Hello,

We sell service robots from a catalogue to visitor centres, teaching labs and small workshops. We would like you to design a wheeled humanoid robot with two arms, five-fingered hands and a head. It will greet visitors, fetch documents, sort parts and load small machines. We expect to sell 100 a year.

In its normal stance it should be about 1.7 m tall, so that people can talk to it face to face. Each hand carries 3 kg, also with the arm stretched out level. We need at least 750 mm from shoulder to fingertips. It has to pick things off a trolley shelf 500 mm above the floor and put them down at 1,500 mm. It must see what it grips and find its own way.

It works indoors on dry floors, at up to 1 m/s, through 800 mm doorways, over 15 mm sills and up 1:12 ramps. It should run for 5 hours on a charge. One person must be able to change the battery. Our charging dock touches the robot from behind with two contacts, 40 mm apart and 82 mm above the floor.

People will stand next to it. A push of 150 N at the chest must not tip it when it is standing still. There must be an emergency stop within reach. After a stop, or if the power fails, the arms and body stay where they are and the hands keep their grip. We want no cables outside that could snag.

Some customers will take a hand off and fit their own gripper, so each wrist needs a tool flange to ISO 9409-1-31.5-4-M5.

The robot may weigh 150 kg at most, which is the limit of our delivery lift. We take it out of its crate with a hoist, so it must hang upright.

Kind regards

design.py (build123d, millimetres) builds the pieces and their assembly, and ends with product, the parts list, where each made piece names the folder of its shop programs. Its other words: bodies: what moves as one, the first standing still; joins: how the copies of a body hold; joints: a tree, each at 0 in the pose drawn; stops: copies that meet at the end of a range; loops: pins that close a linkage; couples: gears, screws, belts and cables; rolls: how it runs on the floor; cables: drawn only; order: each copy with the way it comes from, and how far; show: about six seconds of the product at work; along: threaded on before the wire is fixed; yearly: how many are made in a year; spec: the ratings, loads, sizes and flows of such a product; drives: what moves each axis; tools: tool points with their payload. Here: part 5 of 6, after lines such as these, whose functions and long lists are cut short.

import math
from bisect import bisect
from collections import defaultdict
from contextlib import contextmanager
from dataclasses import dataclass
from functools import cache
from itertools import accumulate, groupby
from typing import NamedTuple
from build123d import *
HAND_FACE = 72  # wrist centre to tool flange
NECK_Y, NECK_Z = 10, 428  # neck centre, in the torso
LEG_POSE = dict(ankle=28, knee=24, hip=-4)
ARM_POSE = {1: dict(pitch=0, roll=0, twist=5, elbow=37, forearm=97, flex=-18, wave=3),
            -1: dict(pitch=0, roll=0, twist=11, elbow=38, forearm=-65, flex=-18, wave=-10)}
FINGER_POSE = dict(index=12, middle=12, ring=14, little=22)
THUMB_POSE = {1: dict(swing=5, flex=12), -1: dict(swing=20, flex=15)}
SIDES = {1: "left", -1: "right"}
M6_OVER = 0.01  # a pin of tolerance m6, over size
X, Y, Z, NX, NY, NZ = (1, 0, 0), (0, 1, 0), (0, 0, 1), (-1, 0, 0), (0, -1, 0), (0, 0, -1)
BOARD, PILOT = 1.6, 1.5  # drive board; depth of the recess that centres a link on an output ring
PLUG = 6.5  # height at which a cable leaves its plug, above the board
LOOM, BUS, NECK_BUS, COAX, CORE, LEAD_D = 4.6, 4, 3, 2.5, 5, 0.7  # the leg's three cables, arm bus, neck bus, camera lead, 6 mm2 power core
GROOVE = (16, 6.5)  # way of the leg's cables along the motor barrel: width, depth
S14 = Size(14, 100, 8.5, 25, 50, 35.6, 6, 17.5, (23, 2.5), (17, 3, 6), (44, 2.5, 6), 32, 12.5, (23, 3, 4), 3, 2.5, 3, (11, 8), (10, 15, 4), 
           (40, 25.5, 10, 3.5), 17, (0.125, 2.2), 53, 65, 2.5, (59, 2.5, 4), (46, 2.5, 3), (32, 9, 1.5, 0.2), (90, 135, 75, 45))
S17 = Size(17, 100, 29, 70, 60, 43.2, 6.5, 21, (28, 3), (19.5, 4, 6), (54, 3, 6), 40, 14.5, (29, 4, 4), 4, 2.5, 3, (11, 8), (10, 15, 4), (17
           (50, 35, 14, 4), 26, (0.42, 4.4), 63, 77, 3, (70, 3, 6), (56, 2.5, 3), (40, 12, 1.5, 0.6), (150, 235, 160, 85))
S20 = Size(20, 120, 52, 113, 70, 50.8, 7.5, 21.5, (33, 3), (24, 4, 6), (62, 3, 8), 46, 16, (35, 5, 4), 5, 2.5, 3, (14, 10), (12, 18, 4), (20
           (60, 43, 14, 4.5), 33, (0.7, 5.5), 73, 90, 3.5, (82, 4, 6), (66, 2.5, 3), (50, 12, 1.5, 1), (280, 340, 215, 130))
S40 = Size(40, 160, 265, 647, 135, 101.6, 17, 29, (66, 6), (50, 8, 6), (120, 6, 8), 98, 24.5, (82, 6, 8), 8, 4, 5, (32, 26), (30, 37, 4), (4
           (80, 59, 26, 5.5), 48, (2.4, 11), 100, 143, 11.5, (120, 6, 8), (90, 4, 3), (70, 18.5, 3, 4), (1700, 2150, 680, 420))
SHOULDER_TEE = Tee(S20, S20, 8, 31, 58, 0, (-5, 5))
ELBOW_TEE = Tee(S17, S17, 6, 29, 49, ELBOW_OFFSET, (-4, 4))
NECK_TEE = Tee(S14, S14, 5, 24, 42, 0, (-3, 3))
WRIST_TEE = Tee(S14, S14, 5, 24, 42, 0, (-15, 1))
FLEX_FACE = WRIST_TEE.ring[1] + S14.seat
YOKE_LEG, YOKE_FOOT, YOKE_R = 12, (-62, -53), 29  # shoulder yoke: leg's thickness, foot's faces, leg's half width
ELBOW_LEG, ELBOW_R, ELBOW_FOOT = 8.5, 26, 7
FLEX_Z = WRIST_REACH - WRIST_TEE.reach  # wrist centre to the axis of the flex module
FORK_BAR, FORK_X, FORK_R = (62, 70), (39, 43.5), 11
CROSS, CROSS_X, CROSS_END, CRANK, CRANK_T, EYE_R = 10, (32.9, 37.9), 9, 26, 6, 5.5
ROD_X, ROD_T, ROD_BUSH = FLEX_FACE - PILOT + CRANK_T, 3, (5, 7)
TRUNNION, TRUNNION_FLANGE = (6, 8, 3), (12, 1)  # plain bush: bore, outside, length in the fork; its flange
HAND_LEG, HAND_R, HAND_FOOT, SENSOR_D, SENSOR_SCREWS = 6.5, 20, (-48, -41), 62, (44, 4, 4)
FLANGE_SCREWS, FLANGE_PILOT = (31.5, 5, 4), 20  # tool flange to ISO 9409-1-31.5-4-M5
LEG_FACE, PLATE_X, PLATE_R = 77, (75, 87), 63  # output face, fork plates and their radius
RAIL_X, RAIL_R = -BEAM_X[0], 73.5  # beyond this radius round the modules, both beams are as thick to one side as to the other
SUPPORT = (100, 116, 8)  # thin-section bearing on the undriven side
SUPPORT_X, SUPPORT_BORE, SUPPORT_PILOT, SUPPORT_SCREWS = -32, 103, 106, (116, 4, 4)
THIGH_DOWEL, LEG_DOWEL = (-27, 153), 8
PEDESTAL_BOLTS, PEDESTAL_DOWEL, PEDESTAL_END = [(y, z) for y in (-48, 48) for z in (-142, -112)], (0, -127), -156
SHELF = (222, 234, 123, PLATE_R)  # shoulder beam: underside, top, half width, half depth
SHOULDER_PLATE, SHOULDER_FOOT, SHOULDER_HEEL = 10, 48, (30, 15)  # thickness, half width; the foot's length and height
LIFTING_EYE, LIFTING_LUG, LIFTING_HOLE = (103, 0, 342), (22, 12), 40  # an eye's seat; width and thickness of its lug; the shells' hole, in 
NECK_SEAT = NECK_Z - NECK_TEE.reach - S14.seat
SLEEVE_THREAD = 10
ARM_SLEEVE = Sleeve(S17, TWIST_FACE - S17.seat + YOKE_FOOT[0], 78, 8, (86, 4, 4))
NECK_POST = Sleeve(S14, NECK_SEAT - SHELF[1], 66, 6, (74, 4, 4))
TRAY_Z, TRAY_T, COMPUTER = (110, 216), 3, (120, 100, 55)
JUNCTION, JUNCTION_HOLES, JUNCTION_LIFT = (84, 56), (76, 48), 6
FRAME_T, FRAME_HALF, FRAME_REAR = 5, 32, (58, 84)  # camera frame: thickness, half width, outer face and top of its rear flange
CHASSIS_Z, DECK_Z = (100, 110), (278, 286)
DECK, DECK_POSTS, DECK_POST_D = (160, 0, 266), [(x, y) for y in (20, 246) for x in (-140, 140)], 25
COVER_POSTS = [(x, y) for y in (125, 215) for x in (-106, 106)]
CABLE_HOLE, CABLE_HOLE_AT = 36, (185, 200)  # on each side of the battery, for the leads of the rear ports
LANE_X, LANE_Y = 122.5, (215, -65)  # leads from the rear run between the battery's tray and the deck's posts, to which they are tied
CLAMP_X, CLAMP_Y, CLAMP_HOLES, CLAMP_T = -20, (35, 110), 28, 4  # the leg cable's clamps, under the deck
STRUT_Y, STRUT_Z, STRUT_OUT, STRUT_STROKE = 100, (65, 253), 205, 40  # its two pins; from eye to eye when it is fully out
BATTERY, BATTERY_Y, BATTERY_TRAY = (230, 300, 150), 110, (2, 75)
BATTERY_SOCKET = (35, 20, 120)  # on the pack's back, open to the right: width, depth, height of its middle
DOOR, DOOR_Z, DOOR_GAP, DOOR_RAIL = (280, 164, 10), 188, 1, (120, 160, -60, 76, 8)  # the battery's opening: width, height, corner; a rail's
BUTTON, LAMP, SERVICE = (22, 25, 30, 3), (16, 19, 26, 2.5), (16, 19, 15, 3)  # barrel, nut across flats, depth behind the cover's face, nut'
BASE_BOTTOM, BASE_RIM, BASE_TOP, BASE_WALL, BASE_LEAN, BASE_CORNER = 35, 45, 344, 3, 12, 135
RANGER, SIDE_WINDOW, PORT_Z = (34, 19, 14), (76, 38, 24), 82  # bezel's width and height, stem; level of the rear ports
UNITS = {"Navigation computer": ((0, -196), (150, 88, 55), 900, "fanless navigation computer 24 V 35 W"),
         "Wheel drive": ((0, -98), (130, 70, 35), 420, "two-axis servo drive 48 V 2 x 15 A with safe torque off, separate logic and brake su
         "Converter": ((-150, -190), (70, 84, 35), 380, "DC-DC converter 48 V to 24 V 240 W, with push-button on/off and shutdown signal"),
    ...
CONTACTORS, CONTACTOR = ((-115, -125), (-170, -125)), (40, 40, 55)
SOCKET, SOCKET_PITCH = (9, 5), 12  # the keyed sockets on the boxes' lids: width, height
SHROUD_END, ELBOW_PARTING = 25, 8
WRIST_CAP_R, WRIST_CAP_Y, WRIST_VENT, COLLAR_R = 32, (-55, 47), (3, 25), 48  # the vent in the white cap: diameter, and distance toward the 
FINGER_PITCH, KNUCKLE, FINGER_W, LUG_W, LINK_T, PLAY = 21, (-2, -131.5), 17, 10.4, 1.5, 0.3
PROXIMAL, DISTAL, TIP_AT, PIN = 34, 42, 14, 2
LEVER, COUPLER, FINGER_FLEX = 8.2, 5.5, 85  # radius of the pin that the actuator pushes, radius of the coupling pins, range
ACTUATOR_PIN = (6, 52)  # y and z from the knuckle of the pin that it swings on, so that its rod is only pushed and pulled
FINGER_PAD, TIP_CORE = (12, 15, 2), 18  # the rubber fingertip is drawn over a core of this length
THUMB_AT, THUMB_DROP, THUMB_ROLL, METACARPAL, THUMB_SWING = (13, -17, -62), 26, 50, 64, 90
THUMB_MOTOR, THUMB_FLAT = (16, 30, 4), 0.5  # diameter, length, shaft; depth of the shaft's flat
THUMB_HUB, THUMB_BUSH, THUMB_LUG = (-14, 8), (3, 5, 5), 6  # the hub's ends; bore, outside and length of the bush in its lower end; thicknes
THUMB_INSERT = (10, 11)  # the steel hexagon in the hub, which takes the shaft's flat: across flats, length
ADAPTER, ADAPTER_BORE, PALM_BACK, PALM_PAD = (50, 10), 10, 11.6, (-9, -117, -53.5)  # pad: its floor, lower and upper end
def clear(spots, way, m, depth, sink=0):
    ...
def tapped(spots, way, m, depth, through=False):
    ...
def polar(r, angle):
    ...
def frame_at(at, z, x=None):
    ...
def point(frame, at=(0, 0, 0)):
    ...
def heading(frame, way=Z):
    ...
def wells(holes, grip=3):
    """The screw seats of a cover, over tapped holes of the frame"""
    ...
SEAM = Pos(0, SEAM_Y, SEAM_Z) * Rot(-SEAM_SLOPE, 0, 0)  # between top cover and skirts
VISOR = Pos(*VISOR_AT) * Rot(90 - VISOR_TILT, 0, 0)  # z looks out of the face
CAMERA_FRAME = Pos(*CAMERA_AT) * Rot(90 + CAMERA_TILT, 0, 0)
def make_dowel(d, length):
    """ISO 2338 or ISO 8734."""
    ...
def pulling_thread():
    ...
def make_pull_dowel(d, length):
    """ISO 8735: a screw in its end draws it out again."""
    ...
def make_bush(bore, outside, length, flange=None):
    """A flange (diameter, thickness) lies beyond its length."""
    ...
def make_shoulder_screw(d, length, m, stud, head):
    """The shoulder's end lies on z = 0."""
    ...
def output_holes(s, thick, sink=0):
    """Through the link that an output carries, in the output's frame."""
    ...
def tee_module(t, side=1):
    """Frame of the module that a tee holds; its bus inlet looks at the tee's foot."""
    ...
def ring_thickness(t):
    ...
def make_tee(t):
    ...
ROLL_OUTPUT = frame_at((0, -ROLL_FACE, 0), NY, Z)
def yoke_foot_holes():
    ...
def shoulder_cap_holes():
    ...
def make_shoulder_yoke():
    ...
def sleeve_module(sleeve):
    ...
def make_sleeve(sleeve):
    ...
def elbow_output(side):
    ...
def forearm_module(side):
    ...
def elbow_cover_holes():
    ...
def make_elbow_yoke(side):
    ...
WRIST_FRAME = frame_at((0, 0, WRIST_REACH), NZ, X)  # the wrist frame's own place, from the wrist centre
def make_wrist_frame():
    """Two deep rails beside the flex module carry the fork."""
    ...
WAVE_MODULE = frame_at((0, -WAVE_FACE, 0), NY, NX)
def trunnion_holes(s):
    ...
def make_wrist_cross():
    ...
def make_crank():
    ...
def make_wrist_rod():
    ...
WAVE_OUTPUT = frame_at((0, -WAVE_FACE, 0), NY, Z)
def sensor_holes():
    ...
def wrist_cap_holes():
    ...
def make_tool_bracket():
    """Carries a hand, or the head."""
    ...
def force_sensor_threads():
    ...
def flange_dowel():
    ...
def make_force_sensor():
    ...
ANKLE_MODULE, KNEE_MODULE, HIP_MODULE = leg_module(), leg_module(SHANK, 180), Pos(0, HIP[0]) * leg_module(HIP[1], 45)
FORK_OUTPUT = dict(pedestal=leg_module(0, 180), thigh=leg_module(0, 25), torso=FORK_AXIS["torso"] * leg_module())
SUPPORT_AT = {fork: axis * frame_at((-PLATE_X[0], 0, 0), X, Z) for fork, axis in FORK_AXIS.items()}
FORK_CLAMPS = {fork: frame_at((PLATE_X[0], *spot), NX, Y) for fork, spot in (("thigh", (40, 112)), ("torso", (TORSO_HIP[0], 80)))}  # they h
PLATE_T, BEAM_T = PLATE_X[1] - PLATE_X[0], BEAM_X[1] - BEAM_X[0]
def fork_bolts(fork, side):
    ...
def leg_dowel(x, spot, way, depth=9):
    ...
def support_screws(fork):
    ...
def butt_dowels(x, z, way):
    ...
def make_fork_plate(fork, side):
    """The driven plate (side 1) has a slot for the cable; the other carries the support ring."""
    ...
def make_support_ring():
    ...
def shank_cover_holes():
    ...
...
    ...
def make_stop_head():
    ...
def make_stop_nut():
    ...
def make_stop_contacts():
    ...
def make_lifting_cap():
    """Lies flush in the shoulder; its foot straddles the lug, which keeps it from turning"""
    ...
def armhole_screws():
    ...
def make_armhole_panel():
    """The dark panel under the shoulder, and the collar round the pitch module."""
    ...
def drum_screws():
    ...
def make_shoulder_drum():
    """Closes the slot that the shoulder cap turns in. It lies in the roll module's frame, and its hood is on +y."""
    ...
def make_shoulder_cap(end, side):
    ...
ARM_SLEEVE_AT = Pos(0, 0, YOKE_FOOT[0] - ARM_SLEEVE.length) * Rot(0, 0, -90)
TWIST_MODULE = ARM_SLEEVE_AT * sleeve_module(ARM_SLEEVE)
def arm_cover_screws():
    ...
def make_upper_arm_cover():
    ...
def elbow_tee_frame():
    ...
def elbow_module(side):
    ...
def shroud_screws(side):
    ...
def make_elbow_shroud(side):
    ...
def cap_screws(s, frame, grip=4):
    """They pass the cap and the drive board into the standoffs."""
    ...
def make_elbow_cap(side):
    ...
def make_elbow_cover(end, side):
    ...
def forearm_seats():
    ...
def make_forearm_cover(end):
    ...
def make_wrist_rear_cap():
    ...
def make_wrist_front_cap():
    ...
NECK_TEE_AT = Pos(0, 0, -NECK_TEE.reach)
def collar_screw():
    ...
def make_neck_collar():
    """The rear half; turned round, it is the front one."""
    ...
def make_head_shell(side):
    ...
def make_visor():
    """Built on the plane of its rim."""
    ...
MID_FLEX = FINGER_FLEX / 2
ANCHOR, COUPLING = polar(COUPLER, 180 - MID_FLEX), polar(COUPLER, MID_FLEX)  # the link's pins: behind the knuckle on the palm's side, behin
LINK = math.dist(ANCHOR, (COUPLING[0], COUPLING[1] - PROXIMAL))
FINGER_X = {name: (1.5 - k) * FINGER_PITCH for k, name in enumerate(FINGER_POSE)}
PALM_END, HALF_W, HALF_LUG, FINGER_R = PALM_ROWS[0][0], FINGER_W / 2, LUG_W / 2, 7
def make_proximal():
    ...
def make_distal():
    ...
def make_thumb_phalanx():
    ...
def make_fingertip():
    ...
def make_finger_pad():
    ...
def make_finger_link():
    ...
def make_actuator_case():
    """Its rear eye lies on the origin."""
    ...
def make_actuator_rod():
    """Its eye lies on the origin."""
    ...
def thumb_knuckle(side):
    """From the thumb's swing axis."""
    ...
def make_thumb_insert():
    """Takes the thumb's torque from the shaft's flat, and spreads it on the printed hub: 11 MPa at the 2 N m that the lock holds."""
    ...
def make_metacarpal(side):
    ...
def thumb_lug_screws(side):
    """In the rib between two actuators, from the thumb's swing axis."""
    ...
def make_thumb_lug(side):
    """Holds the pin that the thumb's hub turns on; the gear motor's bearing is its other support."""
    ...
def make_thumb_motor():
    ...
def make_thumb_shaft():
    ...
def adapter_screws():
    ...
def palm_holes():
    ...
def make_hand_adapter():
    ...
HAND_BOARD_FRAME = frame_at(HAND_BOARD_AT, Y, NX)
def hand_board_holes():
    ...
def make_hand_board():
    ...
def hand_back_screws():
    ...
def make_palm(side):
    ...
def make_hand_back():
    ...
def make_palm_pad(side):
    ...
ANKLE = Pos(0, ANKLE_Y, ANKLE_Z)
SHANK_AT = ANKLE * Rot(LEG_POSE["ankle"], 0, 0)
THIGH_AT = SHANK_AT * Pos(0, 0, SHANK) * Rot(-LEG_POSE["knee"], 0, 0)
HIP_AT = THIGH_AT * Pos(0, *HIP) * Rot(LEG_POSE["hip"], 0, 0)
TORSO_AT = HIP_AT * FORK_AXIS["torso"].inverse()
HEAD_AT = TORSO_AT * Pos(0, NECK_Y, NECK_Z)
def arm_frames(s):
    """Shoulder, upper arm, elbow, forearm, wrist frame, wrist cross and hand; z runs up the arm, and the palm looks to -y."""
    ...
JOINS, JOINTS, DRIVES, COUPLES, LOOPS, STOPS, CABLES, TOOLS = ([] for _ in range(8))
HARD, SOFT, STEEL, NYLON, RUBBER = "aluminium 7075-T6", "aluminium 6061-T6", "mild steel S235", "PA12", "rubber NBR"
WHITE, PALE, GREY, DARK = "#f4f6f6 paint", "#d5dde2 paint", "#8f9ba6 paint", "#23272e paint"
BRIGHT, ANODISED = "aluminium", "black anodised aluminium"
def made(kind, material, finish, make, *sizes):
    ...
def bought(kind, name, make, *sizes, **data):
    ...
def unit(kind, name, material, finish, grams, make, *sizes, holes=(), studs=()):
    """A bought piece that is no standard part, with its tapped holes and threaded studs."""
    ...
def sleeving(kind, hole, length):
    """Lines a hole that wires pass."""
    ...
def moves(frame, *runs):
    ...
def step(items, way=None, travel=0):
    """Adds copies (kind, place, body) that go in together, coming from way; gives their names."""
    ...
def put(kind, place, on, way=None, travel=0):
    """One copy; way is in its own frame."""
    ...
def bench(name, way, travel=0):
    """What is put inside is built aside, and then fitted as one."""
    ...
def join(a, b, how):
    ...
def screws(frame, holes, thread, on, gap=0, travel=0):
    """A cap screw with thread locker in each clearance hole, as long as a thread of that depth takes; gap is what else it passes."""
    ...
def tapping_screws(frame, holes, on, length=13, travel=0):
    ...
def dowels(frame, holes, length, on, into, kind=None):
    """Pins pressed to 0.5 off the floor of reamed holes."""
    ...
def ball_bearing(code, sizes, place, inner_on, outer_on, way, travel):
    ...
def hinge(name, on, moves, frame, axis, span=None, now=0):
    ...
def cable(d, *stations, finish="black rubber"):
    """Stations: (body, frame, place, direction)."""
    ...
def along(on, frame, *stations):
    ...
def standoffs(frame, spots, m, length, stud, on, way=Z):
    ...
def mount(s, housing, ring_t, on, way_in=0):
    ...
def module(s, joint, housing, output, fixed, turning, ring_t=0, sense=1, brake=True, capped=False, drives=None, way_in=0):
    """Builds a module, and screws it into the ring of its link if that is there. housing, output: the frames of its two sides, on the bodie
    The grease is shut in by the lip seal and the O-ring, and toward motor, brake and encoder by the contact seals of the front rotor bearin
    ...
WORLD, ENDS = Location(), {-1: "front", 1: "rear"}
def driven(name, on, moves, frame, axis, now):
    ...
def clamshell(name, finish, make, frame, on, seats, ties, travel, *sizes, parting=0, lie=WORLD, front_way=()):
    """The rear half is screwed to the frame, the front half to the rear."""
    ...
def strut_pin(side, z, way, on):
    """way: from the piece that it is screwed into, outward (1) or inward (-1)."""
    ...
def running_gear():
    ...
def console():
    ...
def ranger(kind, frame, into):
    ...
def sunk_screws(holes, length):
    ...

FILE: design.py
def base():
    """The battery slides out through the rear door, once its plug is pulled and its two screws are out; the door's sensor has a plug too.
    For other service the door and the pedestal's cover come off, the top cover slides up the fork, and the skirts pull away."""
    top = CHASSIS_Z[1]
    chassis = put(made("Chassis plate", STEEL, "black paint", make_chassis), WORLD, "base")
    grommet = unit("Chassis grommet", f"flanged rubber cable sleeve for a {CABLE_HOLE} hole", "rubber NBR", "black rubber", 6, make_bush, CABLE_HOLE - 6, CABLE_HOLE - 0.2, CHASSIS_T, (CABLE_HOLE + 6, 2))
    for s in SIDES:
        join(put(grommet, Pos(s * CABLE_HOLE_AT[0], CABLE_HOLE_AT[1], CHASSIS_Z[0]), "base", Z, 15), chassis, "glue")
    put(made("Battery tray", STEEL, "zinc steel", make_battery_tray), BATTERY_AT, "base", Z, 20)
    screws(BATTERY_AT, tray_feet(-1), CHASSIS_T + 1.5, "base", travel=90)
    boxes = [*UNITS.items(), *(("Contactor", (spot, CONTACTOR, 180, "DC contactor 60 V 80 A with mirror contact, coil 24 V")) for spot in CONTACTORS)]
    for kind, (spot, size, grams, name) in boxes:
        put(unit(kind, name, "aluminium", "dark grey paint", grams, make_unit, kind, size), Pos(*spot, top), "base", Z, 170)
        screws(Pos(*spot, top), ear_holes(size), CHASSIS_T + 1, "base", travel=170)
    for kind, name, finish in (("Charging contacts", "two-pole charging contact block 60 V 20 A", "copper"), ("Isolator", "rotary battery isolator switch 60 V 100 A", "red plastic"),
                               ("Brake release", "coded key selector switch, 8 positions, and hold-to-run push button with two contacts, 60 V 2 A", "black plastic")):
        put(unit(kind, name, "PA6", finish, 150, make_port, kind, holes=port_threads()), port_frame(kind), "base", NZ, 50)
        sunk_screws(port_screws(kind), 16)
    running_gear()
    step([(made("Deck post", "free-cutting steel 11SMnPb30", "zinc steel", make_deck_post), Pos(*p, top), "base") for p in DECK_POSTS], Z, 170)
    screws(WORLD, post_screws(CHASSIS_Z[0], Z, CHASSIS_T), 22, "base", travel=110)
    with bench("deck", Z, 60):
        bracket = put(made("Ankle bracket", SOFT, BRIGHT, make_ankle_bracket), ANKLE, "base")
        dowels(ANKLE, foot_dowels(FOOT_Z[0], Z, 9), 16, "base", bracket)
        put(made("Deck plate", STEEL, "black paint", make_deck), WORLD, "base", NZ, 20)
        screws(WORLD, foot_screws(), 24, "base")
        put(unit("Lidar", "360 degree dome lidar, 24 V 7 W", "aluminium", "#14202c plastic", 265, make_lidar, holes=lidar_threads()), LIDAR_AT, "base", Z, 20)
        screws(WORLD, lidar_screws(), 6, "base")
        for y in CLAMP_Y:
            cable_clamp(clamp_frame(y), "base", DECK_T)
        for s in SIDES:
            put(made("Strut block", SOFT, BRIGHT, make_strut_block), WORLD if s > 0 else Pos(0, 2 * STRUT_Y) * Rot(0, 0, 180), "base", NZ, 20)
            screws(WORLD, clear(*strut_bolts(s, DECK_Z[1]), DECK_T), 15, "base")
        standoffs(WORLD, [(*p, DECK_Z[1]) for p in COVER_POSTS], 4, BASE_TOP - BASE_WALL - DECK_Z[1], 8, "base")
    screws(WORLD, post_screws(DECK_Z[1], NZ, DECK_T), 22, "base")
    for s in SIDES:
        strut_pin(s, STRUT_Z[1], 1, "base")
    for end in ENDS:
        with bench(f"{ENDS[end]} skirt", (0, end, 0), 470):
            skirt = put(made(f"Skirt {ENDS[end]}", "PA6", GREY, make_skirt, end), WORLD, "base")
            for s, side in SIDES.items():
                join(put(made(f"Skirt block {ENDS[end]} {side}", NYLON, "white plastic", make_skirt_block, end, s), WORLD, "base", (-s, 0, 0), 60), skirt, "glue")
        screws(WORLD, skirt_screws(end, 1) + skirt_screws(end, -1), CHASSIS_T + 1, "base", travel=120)
    with bench("top cover", Z, 300):
        cover = put(made("Top cover", "ABS", PALE, make_top_cover), SEAM, "base")
        join(put(made("Lidar plinth", NYLON, PALE, make_lidar_plinth), WORLD, "base", Z, 70), cover, "glue")
        for kind, frames in (("Range sensor", RANGERS), ("Side sensor", SIDE_WINDOWS)):
            for frame in frames:
                ranger(kind, frame, cover)
        for frame in (DOOR_AT, DOOR_AT * Pos(0, sum(DOOR_RAIL[2:4])) * Rot(0, 0, 180)):
            join(put(made("Door rail", "aluminium 5052-H32", BRIGHT, make_door_rail), frame, "base", NZ, 30), cover, "glue")
        console()
    sunk_screws(cover_screws(), 10)
    put(unit("Battery", "lithium iron phosphate pack 48 V 30 Ah, with protection board, thermistor and a 50 A fuse at its terminal", "steel case", "blue paint", 14500, make_battery), BATTERY_AT, "base", Y, 520)
    screws(BATTERY_AT, battery_screws(), CHASSIS_T + 2.5, "base", BATTERY_TRAY[0])
    with bench("battery door", heading(DOOR_AT), 30):
        ranger("Side sensor", DOOR_AT, put(made("Battery door", "aluminium 5052-H32", PALE, make_battery_door), DOOR_AT, "base"))
    screws(DOOR_AT, door_screws(), DOOR_RAIL[4] + 0.5, "base")


def fork_plate(fork, side, frame, on, travel=0):
    return put(made(f"{fork.capitalize()} {'drive' if side > 0 else 'idle'} plate", HARD, BRIGHT, make_fork_plate, fork, side), frame, on, travel and (side, 0, 0), travel)


def output_screws(s, frame, thick, on, sink=0, travel=0):
    screws(frame, output_holes(s, thick, sink), s.out_thread, on, travel=travel)


def support_bearing(axis, beam, fork, case):
    """Pressed by its inner ring against the shoulder of the module's barrel. Gives the outer ring."""
    inner, outer = ball_bearing("K10008", SUPPORT, axis * frame_at((SUPPORT_X - SUPPORT[2], 0, 0), X, Z), beam, fork, NZ, 70)
    join(inner, case, "press")
    return outer


def idle_side(fork, frame, on, race):
    """The idle plate goes on with its support ring, which slides over the bearing; retaining compound sets once the plate is bolted."""
    with bench(fork + " idle side", heading(frame, NX), 70):
        fork_plate(fork, -1, frame, on)
        support = put(made("Support ring", SOFT, BRIGHT, make_support_ring), frame * SUPPORT_AT[fork], on, Z, 10)
        screws(frame, support_screws(fork), 10, on)
    join(race, support, "glue")


def cable_clamp(frame, on, thread):
    put(unit("Cable clamp", "saddle clamp for three 4.6 cables, two M4", "PA6", "black plastic", 2, make_cable_clamp), frame, on, Z, 10)
    screws(frame, clamp_holes(), thread, on)


def leg():
    out = PLATE_X[1] - LEG_FACE
    for s in SIDES:
        dowels(ANKLE, leg_dowel(s * PLATE_X[0], PEDESTAL_DOWEL, -s), 16, "base", "Ankle bracket-1")
    fork_plate("pedestal", 1, ANKLE, "base", 30)
    screws(ANKLE, fork_bolts("pedestal", 1), 20, "base")
    with bench("shank", NX, 170):
        put(made("Shank beam", HARD, BRIGHT, make_shank_beam), SHANK_AT, "shank")
        ankle = module(S40, "ankle", SHANK_AT * ANKLE_MODULE, ANKLE * FORK_OUTPUT["pedestal"], "shank", "base", BEAM_T, sense=-1)
        knee = module(S40, "knee", SHANK_AT * KNEE_MODULE, THIGH_AT * FORK_OUTPUT["thigh"], "shank", "thigh", BEAM_T, sense=-1)
        clamshell("Shank cover", WHITE, make_shank_cover, SHANK_AT, "shank", wells(shank_cover_holes(), 4), TIES["shank"], 90, lie=SHANK_LIE)
    output_screws(S40, ANKLE * FORK_OUTPUT["pedestal"], out, "base", 4)
    idle_side("pedestal", ANKLE, "base", support_bearing(ANKLE, "shank", "base", ankle))
    screws(ANKLE, fork_bolts("pedestal", -1), 20, "base")
    clamshell("Pedestal cover", GREY, make_pedestal_cover, ANKLE, "base", fork_seats("pedestal"), TIES["pedestal"], 100, front_way=((0, -70, 0), (0, -60, 45), (0, -420, 0)))
    with bench("thigh", X, 180):
        put(made("Thigh beam", HARD, BRIGHT, make_thigh_beam), THIGH_AT, "thigh")
        hip = module(S40, "hip", THIGH_AT * HIP_MODULE, TORSO_AT * FORK_OUTPUT["torso"], "thigh", "torso", BEAM_T)
        put(made("Pelvis cover", NYLON, WHITE, make_pelvis_cover), THIGH_AT, "thigh", (0, *polar(1, 35)), 150)
        screws(THIGH_AT, wells(pelvis_cover_holes()), 8, "thigh", travel=20)
        for s in SIDES:
            with bench(f"thigh block {s}", (s, 0, 0), 30):
                block = put(made(f"Thigh {'drive' if s > 0 else 'idle'} block", SOFT, BRIGHT, make_thigh_block, s), THIGH_AT, "thigh")
                for face, way in zip(thigh_block_faces(s), (1, -1)):
                    dowels(THIGH_AT, leg_dowel(face, THIGH_DOWEL, way), 16, "thigh", block)
        with bench("thigh drive side", X, 20):
            fork_plate("thigh", 1, THIGH_AT, "thigh")
            cable_clamp(THIGH_AT * FORK_CLAMPS["thigh"], "thigh", PLATE_T)
        screws(THIGH_AT, fork_bolts("thigh", 1), BEAM_T, "thigh", PLATE_X[0] - RAIL_X)
    output_screws(S40, THIGH_AT * FORK_OUTPUT["thigh"], out, "thigh", 4)
    idle_side("thigh", THIGH_AT, "thigh", support_bearing(THIGH_AT, "shank", "thigh", knee))
    screws(THIGH_AT, fork_bolts("thigh", -1), BEAM_T, "thigh", PLATE_X[0] - RAIL_X)
    clamshell("Thigh cover", WHITE, make_thigh_cover, THIGH_AT, "thigh", fork_seats("thigh"), TIES["thigh"], 110)
    with bench("torso drive side", X, 20):
        fork_plate("torso", 1, TORSO_AT, "torso")
        cable_clamp(TORSO_AT * FORK_CLAMPS["torso"], "torso", PLATE_T)
    output_screws(S40, TORSO_AT * FORK_OUTPUT["torso"], out, "torso", 4)
    idle_side("torso", TORSO_AT, "torso", support_bearing(HIP_AT, "thigh", "torso", hip))
    driven("ankle", "base", "shank", ANKLE, X, LEG_POSE["ankle"])
    driven("knee", "shank", "thigh", THIGH_AT, NX, LEG_POSE["knee"])
    driven("hip", "thigh", "torso", HIP_AT, X, LEG_POSE["hip"])


NECK_POST_AT = TORSO_AT * Pos(0, NECK_Y, NECK_SEAT) * Rot(0, 0, -90) * Rot(180, 0, 0)
JUNCTION_AT = TORSO_AT * TRAY * Pos(0, 0, TRAY_T + JUNCTION_LIFT)


def turned_for(side):
    return TORSO_AT * Rot(0, 0, 90 - side * 90)


def shoulder_tee_frame(side):
    return arm_frames(side)[0] * frame_at((-side * SHOULDER_TEE.reach, 0, 0), (side, 0, 0), NY)


def torso():
    for s in SIDES:
        dowels(TORSO_AT, butt_dowels(s * sum(PLATE_X) / 2, SHELF[0], NZ), 12, "torso", f"Torso {'drive' if s > 0 else 'idle'} plate-1")
    with bench("shoulders", Z, 30):
        put(made("Shoulder beam", SOFT, BRIGHT, make_shoulder_beam), TORSO_AT, "torso")
        with bench("neck post", Z, 10):
            put(made("Neck post", SOFT, BRIGHT, make_sleeve, NECK_POST), NECK_POST_AT, "torso")
            module(S14, "neck turn", NECK_POST_AT * sleeve_module(NECK_POST), HEAD_AT * NECK_TEE_AT, "torso", "neck", NECK_POST.ring, brake=False, way_in=NECK_POST.length)
        screws(TORSO_AT, post_bolts(), SLEEVE_THREAD, "torso")
        for s, side in SIDES.items():
            with bench(f"{side} shoulder plate", Z, 170):
                plate = put(made("Shoulder plate", SOFT, BRIGHT, make_shoulder_plate), turned_for(s), "torso")
                dowels(turned_for(s), butt_dowels(SHOULDER_MID, SHELF[1], Z), 12, "torso", plate)
                module(S20, f"{side} pitch", turned_for(s) * PITCH_MODULE, shoulder_tee_frame(s), "torso", f"{side} shoulder", SHOULDER_PLATE)
            screws(TORSO_AT, shoulder_bolts(s), SHOULDER_HEEL[1], "torso")
    screws(TORSO_AT, shelf_bolts(), 15, "torso", travel=120)
    tray = TORSO_AT * TRAY
    with bench("computer tray", NY, 100):
        put(made("Computer tray", "aluminium 5052-H32", BRIGHT, make_computer_tray), tray, "torso")
        put(unit("Motion computer", "motion and vision computer 24 V 40 W, with heat sink, microphone, audio output and GMSL2 camera input", "aluminium", ANODISED, 750, make_computer, holes=computer_threads()), tray, "torso", NZ, 10)
        screws(tray, computer_screws(), 8, "torso")
        standoffs(tray, corners(JUNCTION_HOLES, TRAY_T), 3, JUNCTION_LIFT, TRAY_T, "torso")
        put(made("Junction board", "FR4", "green", make_junction_board), JUNCTION_AT, "torso", Z, 10)
        screws(JUNCTION_AT, junction_holes(), 5, "torso")
    screws(tray, tray_screws(), 10, "torso")


def torso_covers():
    with bench("front shell", NY, 150):
        shell = put(made("Torso shell front", "ABS", WHITE, make_torso_shell_front), TORSO_AT, "torso")
        frame = put(made("Chest frame", NYLON, "white plastic", make_chest_frame), TORSO_AT, "torso", Y, 130)
        join(frame, shell, "glue")
        join(put(unit("Speaker", "full-range loudspeaker 58 mm, 8 ohm 5 W", "steel", "black plastic", 70, make_speaker), TORSO_AT * SPEAKER_AT, "torso", NZ, 130), frame, "glue")
    tapping_screws(TORSO_AT * TRAY, ear_screws(), "torso", travel=140)
    with bench("rear shell", Y, 150):
        shell = put(made("Torso shell rear", "ABS", WHITE, make_torso_shell_rear), TORSO_AT, "torso")
        join(put(made("Back frame", NYLON, "white plastic", make_back_frame), TORSO_AT, "torso", NY, 110), shell, "glue")
        put(unit("Fan", "axial fan 60 x 60 x 25, 24 V 2 W", "PBT", "black plastic", 55, make_fan), TORSO_AT * FAN_AT, "torso", Z, 110)
        tapping_screws(TORSO_AT * FAN_AT, fan_screws(), "torso", 32, 110)
        name, stop = "mushroom emergency stop switch for a 22 mm hole, 4 mm panel, two NC contacts, 24 V 2 A", TORSO_AT * STOP_AT
        thread = {"d": 22, "pitch": 1.5}
        step([(bought("Stop button body", name, make_stop_body, material="PA6", finish="yellow plastic", grams=14, threads=[{"male": True, **thread, "from": (0, 0, -13), "to": (0, 0, -0.5)}]), stop, "torso"),
              (unit("Stop button head", name, "PA6", "red plastic", 14, make_stop_head), stop, "stop button")], Y, 20)
        put(bought("Stop button nut", name, make_stop_nut, material="PA6", finish="grey plastic", grams=4, threads=[{"male": False, **thread, "from": (0, 0, -10), "to": (0, 0, -4)}]), stop, "torso", NZ, 110)
        put(unit("Stop button contacts", name, "PA6", "grey plastic", 28, make_stop_contacts), stop, "torso", NZ, 110)
        JOINTS.append({"name": "stop button", "type": "slide", "on": "torso", "moves": "stop button", "at": point(stop), "axis": NY, "range": [0, 5]})
    screws(TORSO_AT, fork_seats("torso"), 10, "torso", travel=60)
    for s in SIDES:
        put(made("Armhole panel", NYLON, DARK, make_armhole_panel), turned_for(s), "torso", X, 50)
        screws(turned_for(s), armhole_screws(), 7, "torso", travel=45)
        put(made("Lifting cap", NYLON, WHITE, make_lifting_cap), turned_for(s), "torso", Z, 30)
        screws(turned_for(s), wells(lifting_thread()), LIFTING_LUG[1], "torso", travel=30)


def head():
    tee, bracket = HEAD_AT * NECK_TEE_AT, HEAD_AT * HEAD_BRACKET
    put(made("Neck tee", HARD, ANODISED, make_tee, NECK_TEE), tee, "neck", Z, 20)
    output_screws(S14, tee, NECK_TEE.foot, "neck", travel=90)
    module(S14, "neck nod", tee * tee_module(NECK_TEE), bracket * WAVE_OUTPUT, "neck", "head", ring_thickness(NECK_TEE), brake=False)
    with bench("camera frame", X, 90):
        put(made("Tool bracket", HARD, ANODISED, make_tool_bracket), bracket, "head")
        frame = put(made("Camera frame", "aluminium 5052-H32", BRIGHT, make_camera_frame), HEAD_AT, "head", Z, 10)
        screws(bracket, sensor_holes(), FRAME_T + 1.1, "head", travel=70)
        grommet = unit("Camera grommet", f"flanged rubber cable sleeve for a {FLANGE_PILOT} hole", "rubber NBR", "black rubber", 2, make_bush,
                       FLANGE_PILOT - 4, FLANGE_PILOT - 0.2, HAND_FOOT[1] - HAND_FOOT[0] + FRAME_T, (FLANGE_PILOT + 4, 2))
        join(put(grommet, bracket * frame_at((0, 0, HAND_FOOT[1]), NZ), "head", Z, 16), frame, "glue")
        name = "stereo depth camera 90 x 25 x 25 with inertial unit, GMSL2 and power over one coaxial lead, 12 V 3 W"
        step([(unit("Camera body", name, "aluminium", BRIGHT, 65, make_camera_body, holes=camera_threads()), HEAD_AT * CAMERA_FRAME, "head"),
              (unit("Camera face", name, "glass", "black plastic", 8, make_camera_face), HEAD_AT * CAMERA_FRAME, "head")], heading(CAMERA_FRAME), 10)
        screws(HEAD_AT, camera_screws(), 4, "head", travel=150)
    output_screws(S14, bracket * WAVE_OUTPUT, HAND_LEG - PILOT, "head")
    driven("neck turn", "torso", "neck", HEAD_AT, Z, 0)
    driven("neck nod", "neck", "head", HEAD_AT, X, 0)
    for turn in (0, 180):
        put(made("Neck collar", NYLON, DARK, make_neck_collar), HEAD_AT * Rot(0, 0, turn), "neck", Y, 90)
        screws(HEAD_AT * Rot(0, 0, turn), collar_screw(), 6, "neck", travel=60)


def head_covers():
    shells = []
    for s, side in SIDES.items():
        shells.append(put(made(f"Head shell {side}", NYLON, WHITE, make_head_shell, s), HEAD_AT, "head", (s, 0, 0), 100))
        screws(HEAD_AT, wells(head_shell_holes(s)), FRAME_T + 1, "head", travel=30)
    visor = step([(made("Visor", "PC", "#0c1016 plastic", make_visor), HEAD_AT * VISOR, "head")], heading(CAMERA_FRAME), 120)[0]
    JOINS.extend([visor, shell, "glue"] for shell in shells)  # with a tape that peels, so that the head can be opened


def distal_angle(flex):
    """How far the crossed link curls the fingertip against its proximal phalanx."""
    anchor = Vector(*polar(COUPLER, 180 - MID_FLEX + flex)) + (0, PROXIMAL)
    between = math.degrees(math.acos((anchor.length ** 2 + COUPLER ** 2 - LINK ** 2) / (2 * anchor.length * COUPLER)))
    return MID_FLEX - math.degrees(math.atan2(anchor.Y, anchor.X)) + between


def pin(frame, length, on, into, travel, d=PIN, path=None):
    """Its end has a straight knurl, 0.3 over size, which is drawn plain"""
    kind = unit(f"Knurled pin {d}x{length}", f"knurled hinge pin {d} x {length}, stainless", "stainless steel", "steel", 0.0062 * d ** 2 * length, make_dowel, d, length)
    join(step([(kind, frame * frame_at((-length / 2, 0, 0), X), on)], path or heading(frame, X), travel)[0], into, "press")


def actuator_line(flex):
    """From the rod's eye to the case's, in the knuckle's y and z."""
    return Vector(ACTUATOR_PIN) - Vector(polar(LEVER, MID_FLEX - flex))


def stroke(start, end):
    """How far the rod comes out between two angles of the knuckle."""
    return round(actuator_line(end).length - actuator_line(start).length, 2)


def actuator_frame(knuckle, flex):
    line = actuator_line(flex)
    return knuckle * frame_at((0, *ACTUATOR_PIN), (0, line.X, line.Y), X)


def actuator(name, knuckle, flex, on, phalanx):
    """Pinned at both ends. Its force acts on a lever of 6 at the ends of the range and 8.2 in the middle: 0.6 to 0.8 N m at the knuckle."""
    sold, case, push = "micro linear servo actuator 11 x 36, stroke 12, 12 V, 100 N, 150 N peak, self-locking screw", name + " case", name + " rod"
    tail, length = actuator_frame(knuckle, flex), actuator_line(flex).length
    eye = tail * Pos(0, 0, -length)
    parts = step([(unit("Actuator case", sold, "aluminium", ANODISED, 16, make_actuator_case), tail, case), (unit("Actuator rod", sold, "stainless steel", "steel", 3, make_actuator_rod), eye, push)], heading(tail), 15)
    pin(eye, 10, name, phalanx, 15)
    hinge(name, on, name, knuckle, NX)
    hinge(case, on, case, tail, X)
    JOINTS.append({"name": push, "type": "slide", "on": case, "moves": push, "at": point(eye), "axis": heading(tail, NZ), "range": [stroke(flex, 0), stroke(flex, FINGER_FLEX)]})
    LOOPS.append({"between": [name, push], "at": point(eye), "axis": heading(knuckle, X)})
    DRIVES.append({"joint": push, "by": parts, "rated": 100, "peak": 150, "speed": 15, "brake": True})  # it has no brake: its screw locks itself


def fingertip(frame, phalanx, on):
    join(put(made("Fingertip", RUBBER, "black rubber", make_fingertip), frame, on, NZ, TIP_CORE + 3), phalanx, "glue")


def finger_pad(frame, y, z, bone, on):
    join(put(made("Finger pad", RUBBER, "black rubber", make_finger_pad), frame * frame_at((0, y, z), NY, X), on, Z, 10), bone, "glue")


def hand(s, frame, on):
    side, knuckles = SIDES[s], frame * Pos(0, *KNUCKLE)
    palm = put(made(f"Palm {side}", NYLON, WHITE, make_palm, s), frame, on)
    put(made("Hand board", "FR4", "green", make_hand_board), frame * HAND_BOARD_FRAME, on, Z, 35)
    tapping_screws(frame * HAND_BOARD_FRAME, hand_board_holes(), on, 9.5, 35)
    for finger, flex in FINGER_POSE.items():
        name, knuckle = f"{side} {finger}", knuckles * Pos(s * FINGER_X[finger], 0)
        near = knuckle * Rot(-flex, 0, 0)
        far = near * Pos(0, 0, -PROXIMAL) * Rot(-distal_angle(flex), 0, 0)
        start, end = point(knuckle, (-LINK_T / 2, *ANCHOR)), point(far, (-LINK_T / 2, *COUPLING))
        with bench(name, moves(knuckle, (0, 0, -2), (0, 70, 0))):
            with bench(name + " tip", None):
                distal = put(made("Distal phalanx", NYLON, WHITE, make_distal), far, name + " tip")
                step([(made("Finger link", "stainless steel 304", "steel", make_finger_link), frame_at(start, heading(frame, X), Vector(end) - start), name + " link")], heading(near), 15)
                pin(far * Pos(0, *COUPLING), 10, name + " tip", distal, 15)
                fingertip(far, distal, name + " tip")
            proximal = step([(made("Proximal phalanx", NYLON, WHITE, make_proximal), near, name)], tuple((Vector(start) - end).normalized()), 50)[0]
            pin(far, 16, name, proximal, 22)
            finger_pad(near, -FINGER_R, -PROXIMAL / 2, proximal, name)
            actuator(name, knuckle, flex, on, proximal)
        hinge(name + " tip", name, name + " tip", far, NX)
        hinge(name + " link", on, name + " link", knuckle * Pos(0, *ANCHOR), NX)
        LOOPS.append({"between": [name + " link", name + " tip"], "at": point(far, (0, *COUPLING)), "axis": heading(frame, X)})
    for spot in ((0, 0), ANCHOR, ACTUATOR_PIN):
        pin(knuckles * Pos(0, *spot), 80, on, palm, 90)
    put(made("Hand back", NYLON, WHITE, make_hand_back), frame, on, Y, 25)
    tapping_screws(frame, hand_back_screws(), on, travel=20)
    pose, thumb = THUMB_POSE[s], f"{side} thumb"
    post = frame * Pos(s * THUMB_AT[0], *THUMB_AT[1:])
    swung = post * Rot(0, 0, -s * pose["swing"])
    knuckle, sold = swung * thumb_knuckle(s), "micro planetary gear motor 16 mm with encoder and output lock, 12 V, 0.5 N m, holds 2 N m, ball bearings for 80 N"
    motor = step([(unit("Thumb motor", sold, "steel", "steel", 34, make_thumb_motor), post, on), (unit("Thumb motor shaft", sold, "steel", "steel", 2, make_thumb_shaft), swung, thumb + " base")],
                 moves(frame, (0, 0, -THUMB_MOTOR[1] - 1), (0, -30, 0)))
    with bench(thumb, heading(frame, NZ), 15):
        bone = put(made(f"Metacarpal {side}", NYLON, WHITE, make_metacarpal, s), swung, thumb + " base")
        near, (bore, outside, length) = knuckle * Rot(-pose["flex"], 0, 0), THUMB_BUSH
        join(put(unit("Bush 3x5", f"sintered bronze bush {bore} x {outside} x {length}", "bronze", "bronze", 0.5, make_bush, *THUMB_BUSH), swung * Pos(0, 0, THUMB_HUB[0]), thumb + " base", NZ, 8), bone, "glue")
        insert = put(made("Thumb insert", "alloy steel 42CrMo4", "blackened steel", make_thumb_insert), swung, thumb + " base", Z, THUMB_INSERT[1] + 3)
        with bench(thumb + " tip", moves(knuckle, (0, 0, -2), (0, 40, 0))):
            phalanx = put(made("Thumb phalanx", NYLON, WHITE, make_thumb_phalanx), near, thumb)
            fingertip(near, phalanx, thumb)
            actuator(thumb, knuckle, pose["flex"], thumb + " base", phalanx)
        for spot in ((0, 0), ACTUATOR_PIN):
            pin(knuckle * Pos(0, *spot), 16, thumb + " base", bone, 25)
        for z in (20, 36):
            finger_pad(knuckle, -6, z, bone, thumb + " base")
    JOINS.extend([[motor[0], palm, "glue"], [insert, bone, "glue"], [motor[1], insert, "glue"]])  # the shaft's flat and the insert's hexagon carry the torque
    lug = put(made(f"Thumb lug {side}", NYLON, WHITE, make_thumb_lug, s), post, on, NY, 40)
    pin(post * frame_at((0, 0, THUMB_HUB[0] - PLAY - THUMB_LUG + 5), Y, Z), 10, on, lug, 0, bore, moves(frame, (0, 0, -11), (0, -30, 0)))
    tapping_screws(post, thumb_lug_screws(s), on, 9.5, 30)
    join(put(made(f"Palm pad {side}", RUBBER, "#3c444c rubber", make_palm_pad, s), frame, on, NY, 30), palm, "glue")
    hinge(thumb + " swing", on, thumb + " base", post, (0, 0, -s), (0, THUMB_SWING), pose["swing"])
    DRIVES.append({"joint": thumb + " swing", "by": motor, "rated": 0.5, "peak": 0.75, "speed": 60, "brake": True})  # its lock holds the grip, also without power

def wrist(s):
    side, q = SIDES[s], ARM_POSE[s]
    *_, frame, cross, tool = arm_frames(s)
    fork, palm, own, middle, held = frame * WRIST_FRAME, tool * Pos(0, 0, -HAND_FACE), f"{side} wrist", f"{side} cross", f"{side} hand"
    with bench(own, heading(frame, NZ), 20):
        body_ = put(made("Wrist frame", HARD, ANODISED, make_wrist_frame), fork, own)
        flanged = unit("Bush 6x4", "flanged plain bush 6 x 8 x 4, flange 12 x 1, bore E10", "bronze", "bronze", 1.2, make_bush, TRUNNION[0] + 2 * M6_OVER, *TRUNNION[1:], TRUNNION_FLANGE)
        for k in (1, -1):
            join(put(flanged, frame * frame_at((k * (FORK_X[0] + TRUNNION[2]), 0, 0), (-k, 0, 0)), own, Z, 10), body_, "press")
    output_screws(S14, fork, WRIST_TEE.foot, own, travel=170)
    crank = frame * Pos(0, 0, FLEX_Z) * Rot(-q["flex"], 0, 0) * frame_at((FLEX_FACE, 0, 0), X, Y)
    module(S14, f"{side} crank", fork * tee_module(WRIST_TEE), crank, own, f"{side} crank", ring_thickness(WRIST_TEE), sense=-1, drives=f"{side} flex")
    put(made("Crank", HARD, BRIGHT, make_crank), crank, f"{side} crank", Z, 10)
    output_screws(S14, crank, CRANK_T - PILOT, f"{side} crank")
    with bench(middle, heading(frame, NZ), 60):
        ring_ = put(made("Wrist cross", HARD, ANODISED, make_wrist_cross), cross, middle)
        module(S14, f"{side} wave", cross * WAVE_MODULE, tool * WAVE_OUTPUT, middle, held, CROSS, sense=s, capped=True)
        put(made("Wrist rear cap", NYLON, DARK, make_wrist_rear_cap), cross, middle, Y, 45)
        screws(cross, cap_screws(S14, WAVE_MODULE), 7, middle, BOARD, 20)
        with bench(f"{side} tool bracket", heading(tool, NY), 90):
            put(made("Tool bracket", HARD, ANODISED, make_tool_bracket), tool, held)
            sensor = put(unit("Force sensor", "six-axis force and torque sensor 62 mm, 300 N, 10 N m, hollow, 12 V", "aluminium", ANODISED, 170, make_force_sensor, holes=force_sensor_threads()), tool, held, NZ, 10)
            screws(tool, sensor_holes(), 8, held, travel=70)
            dowels(tool, flange_dowel(), 10, held, sensor)
            adapter = put(made("Hand adapter", SOFT, BRIGHT, make_hand_adapter), palm, held, NZ, 10)
            join(put(sleeving("Adapter grommet", ADAPTER_BORE, ADAPTER[1] + 2.5), palm * Pos(0, 0, -ADAPTER[1]), held, NZ, 15), adapter, "glue")
            screws(palm, adapter_screws(), 9, held)
        output_screws(S14, tool * WAVE_OUTPUT, HAND_LEG - PILOT, held)
        put(made("Wrist front cap", NYLON, WHITE, make_wrist_front_cap), tool, held, NY, 20)
        for h in wells(wrist_cap_holes()):
            screws(tool, [h], 6, held, travel=25)
        with bench(held, heading(tool, NZ), 20):
            hand(s, palm, held)
        for h in wells(palm_holes(), 2):
            screws(palm, [h], 7, held)
    trunnion = unit("Trunnion pin", "hardened and ground parallel pin 6 m6 x 16 with M4 pulling thread, ISO 8735", "bearing steel", "steel", 3, make_pull_dowel, TRUNNION[0] + M6_OVER, 16, holes=pulling_thread())
    for k in (1, -1):
        dowels(cross, trunnion_holes(k), 16, middle, ring_, trunnion)  # m6 in H7, wetted with a retaining compound that can be undone
    rod, at = f"{side} rod", frame_at(point(cross, (ROD_X + 0.1, CRANK, 0)), heading(frame, X), heading(frame))
    with bench(rod, heading(frame, X), 15):
        bar = put(made("Wrist rod", "stainless steel 304", "steel", make_wrist_rod), at, rod)
        for bush in step([(unit("Bush 5x3", "wrapped composite bush 5 x 7 x 3", "bronze", "bronze", 0.4, make_bush, *ROD_BUSH, ROD_T), at * Pos(x, 0), rod) for x in (0, FLEX_Z)], heading(at), 8):
            join(bush, bar, "press")
    screw = unit("Shoulder screw 5x3", "low-head shoulder screw 5 x 3.2, M3, hardened", "alloy steel 12.9", "steel", 1.2, make_shoulder_screw, ROD_BUSH[0], ROD_T + 0.2, 3, 5, (8, 1.5), studs=tapped([(0, 0, 0)], NZ, 3, 5, True))
    step([(screw, at * Pos(x, 0, -0.1), on) for x, on in ((0, middle), (FLEX_Z, f"{side} crank"))], heading(at), 15)
    driven(f"{side} flex", own, middle, frame, NX, q["flex"])
    driven(f"{side} wave", middle, held, cross, (0, -s, 0), q["wave"])
    hinge(f"{side} crank", own, f"{side} crank", crank, NZ)
    hinge(rod, middle, rod, at, Z)
    LOOPS.append({"between": [rod, f"{side} crank"], "at": point(at, (FLEX_Z, 0, 0)), "axis": heading(at)})
    TOOLS.append({"on": sensor, "at": point(palm, (0, -30, -100)), "payload_kg": 3})


def lower_arm(s):
    """From the twist module down."""
    side, (_, upper, elbow, forearm, frame, *_) = SIDES[s], arm_frames(s)
    tee, high, mid, low = elbow * elbow_tee_frame(), f"{side} upper arm", f"{side} elbow link", f"{side} forearm"
    module(S17, f"{side} twist", upper * TWIST_MODULE, tee, high, mid, sense=-s)
    put(made("Elbow tee", HARD, ANODISED, make_tee, ELBOW_TEE), tee, mid, Z, 15)
    output_screws(S17, tee, ELBOW_TEE.foot, mid, travel=100)
    module(S17, f"{side} elbow", elbow * elbow_module(s), forearm * elbow_output(s), mid, low, ring_thickness(ELBOW_TEE), sense=-s, capped=True)
    put(made(f"Elbow shroud {side}", NYLON, DARK, make_elbow_shroud, s), elbow, mid, (s, 0, 0), 65)
    screws(elbow, shroud_screws(s), 6, mid, travel=45)
    put(made(f"Elbow cap {side}", NYLON, WHITE, make_elbow_cap, s), elbow, mid, (-s, 0, 0), 60)
    screws(elbow, cap_screws(S17, elbow_module(s)), 7, mid, BOARD, 25)
    with bench(low, heading(forearm, (s, 0, 0)), 120):
        put(made(f"Elbow yoke {side}", HARD, ANODISED, make_elbow_yoke, s), forearm, low)
        module(S14, f"{side} forearm", forearm * forearm_module(s), frame * WRIST_FRAME, low, f"{side} wrist", ELBOW_FOOT, sense=-s, way_in=60)
        wrist(s)
    output_screws(S17, forearm * elbow_output(s), ELBOW_LEG - PILOT, low, 2.5)
    clamshell(f"Elbow cover {side}", WHITE, make_elbow_cover, forearm, low, wells(elbow_cover_holes()), [(s * x, z) for x, z in TIES["elbow"]], 80, s, parting=ELBOW_PARTING)
    clamshell("Forearm cover", WHITE, make_forearm_cover, frame, f"{side} wrist", forearm_seats(), TIES["forearm"], 70)


def arm(s):
    side, q = SIDES[s], ARM_POSE[s]
    shoulder, upper, elbow, _, frame, *_ = arm_frames(s)
    top, high, mid, low = (f"{side} {link}" for link in ("shoulder", "upper arm", "elbow link", "forearm"))
    tee, roll = shoulder_tee_frame(s), shoulder_tee_frame(s) * tee_module(SHOULDER_TEE)
    put(made("Shoulder tee", HARD, ANODISED, make_tee, SHOULDER_TEE), tee, top, Z, 20)
    output_screws(S20, tee, SHOULDER_TEE.foot, top, travel=115)
    module(S20, f"{side} roll", roll, upper * ROLL_OUTPUT, top, high, ring_thickness(SHOULDER_TEE), sense=s)
    drum = roll * Rot(0, 0, 90 + s * 90)
    put(made("Shoulder drum", NYLON, WHITE, make_shoulder_drum), drum, top, Y, 50)
    screws(drum, drum_screws(), 7, top, travel=45)
    with bench(f"{side} arm", heading(upper, NY), 130):
        put(made("Arm sleeve", SOFT, BRIGHT, make_sleeve, ARM_SLEEVE), upper * ARM_SLEEVE_AT, high)
        put(made("Upper arm cover", NYLON, WHITE, make_upper_arm_cover), upper, high, NZ, 140)
        for h in arm_cover_screws():
            screws(upper, [h], 6, high, travel=20)
        with bench(f"{side} lower arm", heading(upper, NZ), S17.board_end + 15):
            lower_arm(s)
        mount(S17, upper * TWIST_MODULE, ARM_SLEEVE.ring, high, ARM_SLEEVE.length)
        put(made("Shoulder yoke", HARD, ANODISED, make_shoulder_yoke), upper, high, Z, 10)
        screws(upper, yoke_foot_holes(), SLEEVE_THREAD, high, travel=90)
    output_screws(S20, upper * ROLL_OUTPUT, YOKE_LEG - PILOT, high, 5)
    clamshell(f"Shoulder cap {side}", WHITE, make_shoulder_cap, upper, high, wells(shoulder_cap_holes()), TIES["shoulder"], 90, s)
    driven(f"{side} pitch", "torso", top, shoulder, NX, q["pitch"])
    driven(f"{side} roll", top, high, shoulder, (0, -s, 0), q["roll"])
    driven(f"{side} twist", high, mid, upper, (0, 0, s), q["twist"])
    driven(f"{side} elbow", mid, low, elbow, NX, q["elbow"])
    driven(f"{side} forearm", low, f"{side} wrist", frame, (0, 0, s), q["forearm"])


base()
leg()
torso()
head()
torso_covers()
head_covers()
for hand_side in SIDES:
    arm(hand_side)


# ================================================================ Harness
# What passes a joint is no jacketed cable but loose, fine-stranded single wires in a braid, which wind round each other as it turns. Their crimped contacts pass the sleeve,
# and then click into a keyed, latching plug, whose hood is tied to the braid.
def backward(stations):
    return [(on, frame, at, tuple(-v for v in way), *rest) for on, frame, at, way, *rest in stations[::-1]]


def bend(d):
    return 3 * d + 0.5


def loom(*stations):
    """Plus, minus and signals of the leg, side by side along a station's y, or along the vector that ends it."""
    before, spread = None, []
    for on, frame, at, way, *across in stations:
        across = Vector(*across or Y) * (LOOM + 0.1)
        seen = Vector(heading(frame, across))
        sense = -1 if before and seen.dot(before) < 0 else 1
        before = seen * sense
        spread.append((on, frame, Vector(at), way, across * sense))
    for k, finish in enumerate(("red plastic", "black plastic", "grey plastic")):
        cable(LOOM, *[(on, frame, tuple(at + across * (k - 1)), way) for on, frame, at, way, across in spread], finish=finish)


def inlet(s, d, on, housing, beside=True, y=0):
    """Over the board's rim into its socket: from beside the barrel, or from behind."""
    r, top, way = s.inlet_r + bend(d), -s.board_end - PLUG, -1 if beside else 1
    return along(on, housing, ((r, y, top - way * bend(d)), (0, 0, way)), ((s.inlet_r, y, top), NX))


def outlet(s, d, fixed, housing, y=0):
    """From the board's second socket into the sleeve, where the wires take the joint's twist."""
    r, top = bend(d), -s.board_end - PLUG
    return along(fixed, housing, ((-s.outlet_r, y, top), X), ((-r, y, top), X), ((0, y, top + r), Z))


def through_tee(t, d, on, frame, side=1, y=0):
    """Out of the sleeve and along the next module's barrel."""
    start = -2.5 * (t.above is S14)
    return along(on, frame, ((0, y, start - 8), Z), ((0, y, start), Z), ((-side * bend(d), y, bend(d) + start), (-side, 0, 0)))


def into_tee_module(t, d, on, frame, side=1, y=0):
    return through_tee(t, d, on, frame, side, y) + inlet(t.above, d, on, frame * tee_module(t, side), y=y)


def through_bracket(on, frame):
    r, y, low = bend(BUS), WRIST_CAP_Y[0] + BUS - 0.3, HAND_FOOT[1] + 5.5
    return along(on, frame, ((0, y + r + 8, 0), NY), ((0, y + r, 0), NY), ((0, y, -r), NZ), ((0, y, -r - 4), NZ), ((0, y + r, -2 * r - 4), Y), ((0, -17, low), Y), ((0, -r, low), Y), ((0, 0, low - r), NZ))


def leg_inlet(on, housing, start=92):
    """Out of the beam's channel and along the barrel's groove, under the support bearing."""
    r, level = S40.barrel / 2 - GROOVE[1] + LOOM / 2 + 0.3, -S40.seat - 8.6
    return along(on, housing, ((start, 0, level), NX), ((r + bend(LOOM), 0, level), NX), ((r, 0, level - bend(LOOM)), NZ), ((r, 0, -S40.board_at + PLUG), NZ))


def leg_outlet(fixed, housing, turning, output):
    """The three cables bow apart in the sleeve, which gives them the slack to twist."""
    r = bend(LOOM)
    return (outlet(S40, LOOM, fixed, housing) + [(fixed, housing, (0, 0, -S40.board_at / 2), Z, (0, 1.9, 0))]
            + along(turning, output, ((0, 0, -4), Z), ((r, 0, r - 4), X), ((34, 0, r - 4), X), ((62, 0, 3), (0.9, 0, -0.44))))


def through_clamp(on, frame, sense=1):
    return [(on, frame, (0, sense * y, LOOM / 2), (0, sense, 0), X) for y in (-6, 6)]


def top_of(kind, name):
    """A socket on a box; the contactors go by their number."""
    kind, (spot, size) = (kind, UNITS[kind][:2]) if kind in UNITS else ("Contactor", (CONTACTORS[kind], CONTACTOR))
    x, y = socket_spots(kind, size)[name]
    return spot[0] + x, spot[1] + y, CHASSIS_Z[1] + size[2] + SOCKET[1]


def straight(d, *corners):
    """Stations on the base: straight runs, with a bend at each corner."""
    corners = [Vector(c) for c in corners]
    ways = [(b - a).normalized() for a, b in zip(corners, corners[1:])]
    stations = [(corners[0], ways[0])]
    for corner, before, after in zip(corners[1:], ways, ways[1:]):
        reach = bend(d) * math.tan(math.radians(before.get_angle(after) / 2))
        stations += [(at, way) for at, way in ((corner - before * reach, before), (corner + after * reach, after)) if (at - stations[-1][0]).length > 1]
    return along("base", WORLD, *[(tuple(at), tuple(way)) for at, way in stations + [(corners[-1], ways[-1])]])


def rising(kind, name, level):
    return [top_of(kind, name), (*top_of(kind, name)[:2], level)]


def rear_leads():
    """None lies in the battery's way out. Each keeps a level of its own along the lane."""
    red, black, grey, block, safety, standby = "red plastic", "black plastic", "black rubber", "Terminal block", "Safety controller", "Release supply"

    def box(kind, name):
        return lambda level: rising(kind, name, level)

    def port(kind, x, side, hole):
        """Forward under the chassis, and up through a grommet."""
        at, across, y = point(port_frame(kind), (x, -16, PORT_Z - CHASSIS_Z[0])), side * CABLE_HOLE_AT[0] + hole[0], CABLE_HOLE_AT[1] + hole[1]
        return lambda level: [at, (at[0], y, PORT_Z), (across, y, PORT_Z), (across, y, level)]

    def pack(y):
        return lambda level: [point(BATTERY_AT, (x, (BATTERY[1] + BATTERY_SOCKET[1]) / 2 + y, level - CHASSIS_Z[1])) for x in (-BATTERY[0] / 2, -DECK[0] - 10 - y)]

    def panel(name, depth, side):
        at = point(console_frame(name), (0, 0, -depth))
        return lambda level: [at, (*at[:2], level), (side * (DECK[0] + 15), at[1], level)]

    def door(level):
        at, behind = (point(DOOR_AT, (0, 0, -depth)) for depth in (16, 36))
        return [at, behind, (DECK[0] - 20, *behind[1:]), (DECK[0] + 10, DECK[2], level)]

    pins, socket = BUTTON[2] + 7, CHASSIS_Z[1] + BATTERY_SOCKET[2]
    for d, finish, level, side, a, b in (
            (CORE, red, socket - 6, 0, pack(-4), port("Isolator", -12, -1, (7, 9))), (CORE, red, 163, 0, port("Isolator", 12, -1, (-5, 3)), box("Fuse", "in")),
            (3.5, red, 158, 0, port("Charging contacts", -6, -1, (-11, -3)), box("Charge relay", "dock")), (4, grey, 187, 0, port("Brake release", 12, 1, (5, 5)), box(standby, "switch")),
            (CORE, black, socket + 6, -1, pack(4), box(block, "minus")), (3.5, black, 227, -1, port("Charging contacts", 6, -1, (0, -9)), box(block, "charge")),
            (CORE, red, 188, -1, box("Fuse", "drives"), box(0, "in")), (2.5, red, 159, -1, box("Fuse", "precharge"), box("Precharge unit", "in")),
            (2.5, red, 180, -1, box("Fuse", "converter"), box("Converter", "plus")), (2.5, red, 173, -1, box("Fuse", "rails"), box("Logic relay", "in")),
            (3, grey, 231, -1, box("Charge relay", "coil"), box(safety, "charge")), (3, grey, 264, -1, panel("Power button", pins, -1), box("Converter", "button")),
            (3, grey, 191, 1, port("Brake release", -12, 1, (-5, -5)), box(safety, "key")), (4, grey, 214, 1, box(standby, "24 V"), box(safety, "release")),
            (4, grey, 175, 1, box(standby, "out"), box("Branch fuses", "release")), (2.5, grey, 262, 1, door, box("Navigation computer", 7)),
            (3, grey, 266, 1, panel("Reset button", pins, 1), box(safety, "reset")), (3, grey, 270, 1, panel("Status lamp", LAMP[2], 1), box(safety, "lamp")),
            (3, grey, 274, 1, panel("Service socket", SERVICE[2], 1), box("Navigation computer", "service"))):
        lane = [(side * x, y, level) for x, y in ((DECK[0], LANE_Y[0]), (LANE_X, LANE_Y[0] - 40), (LANE_X, LANE_Y[1])) if side]
        cable(d, *straight(d, *a(level), *lane, *b(level)[::-1]), finish=finish)
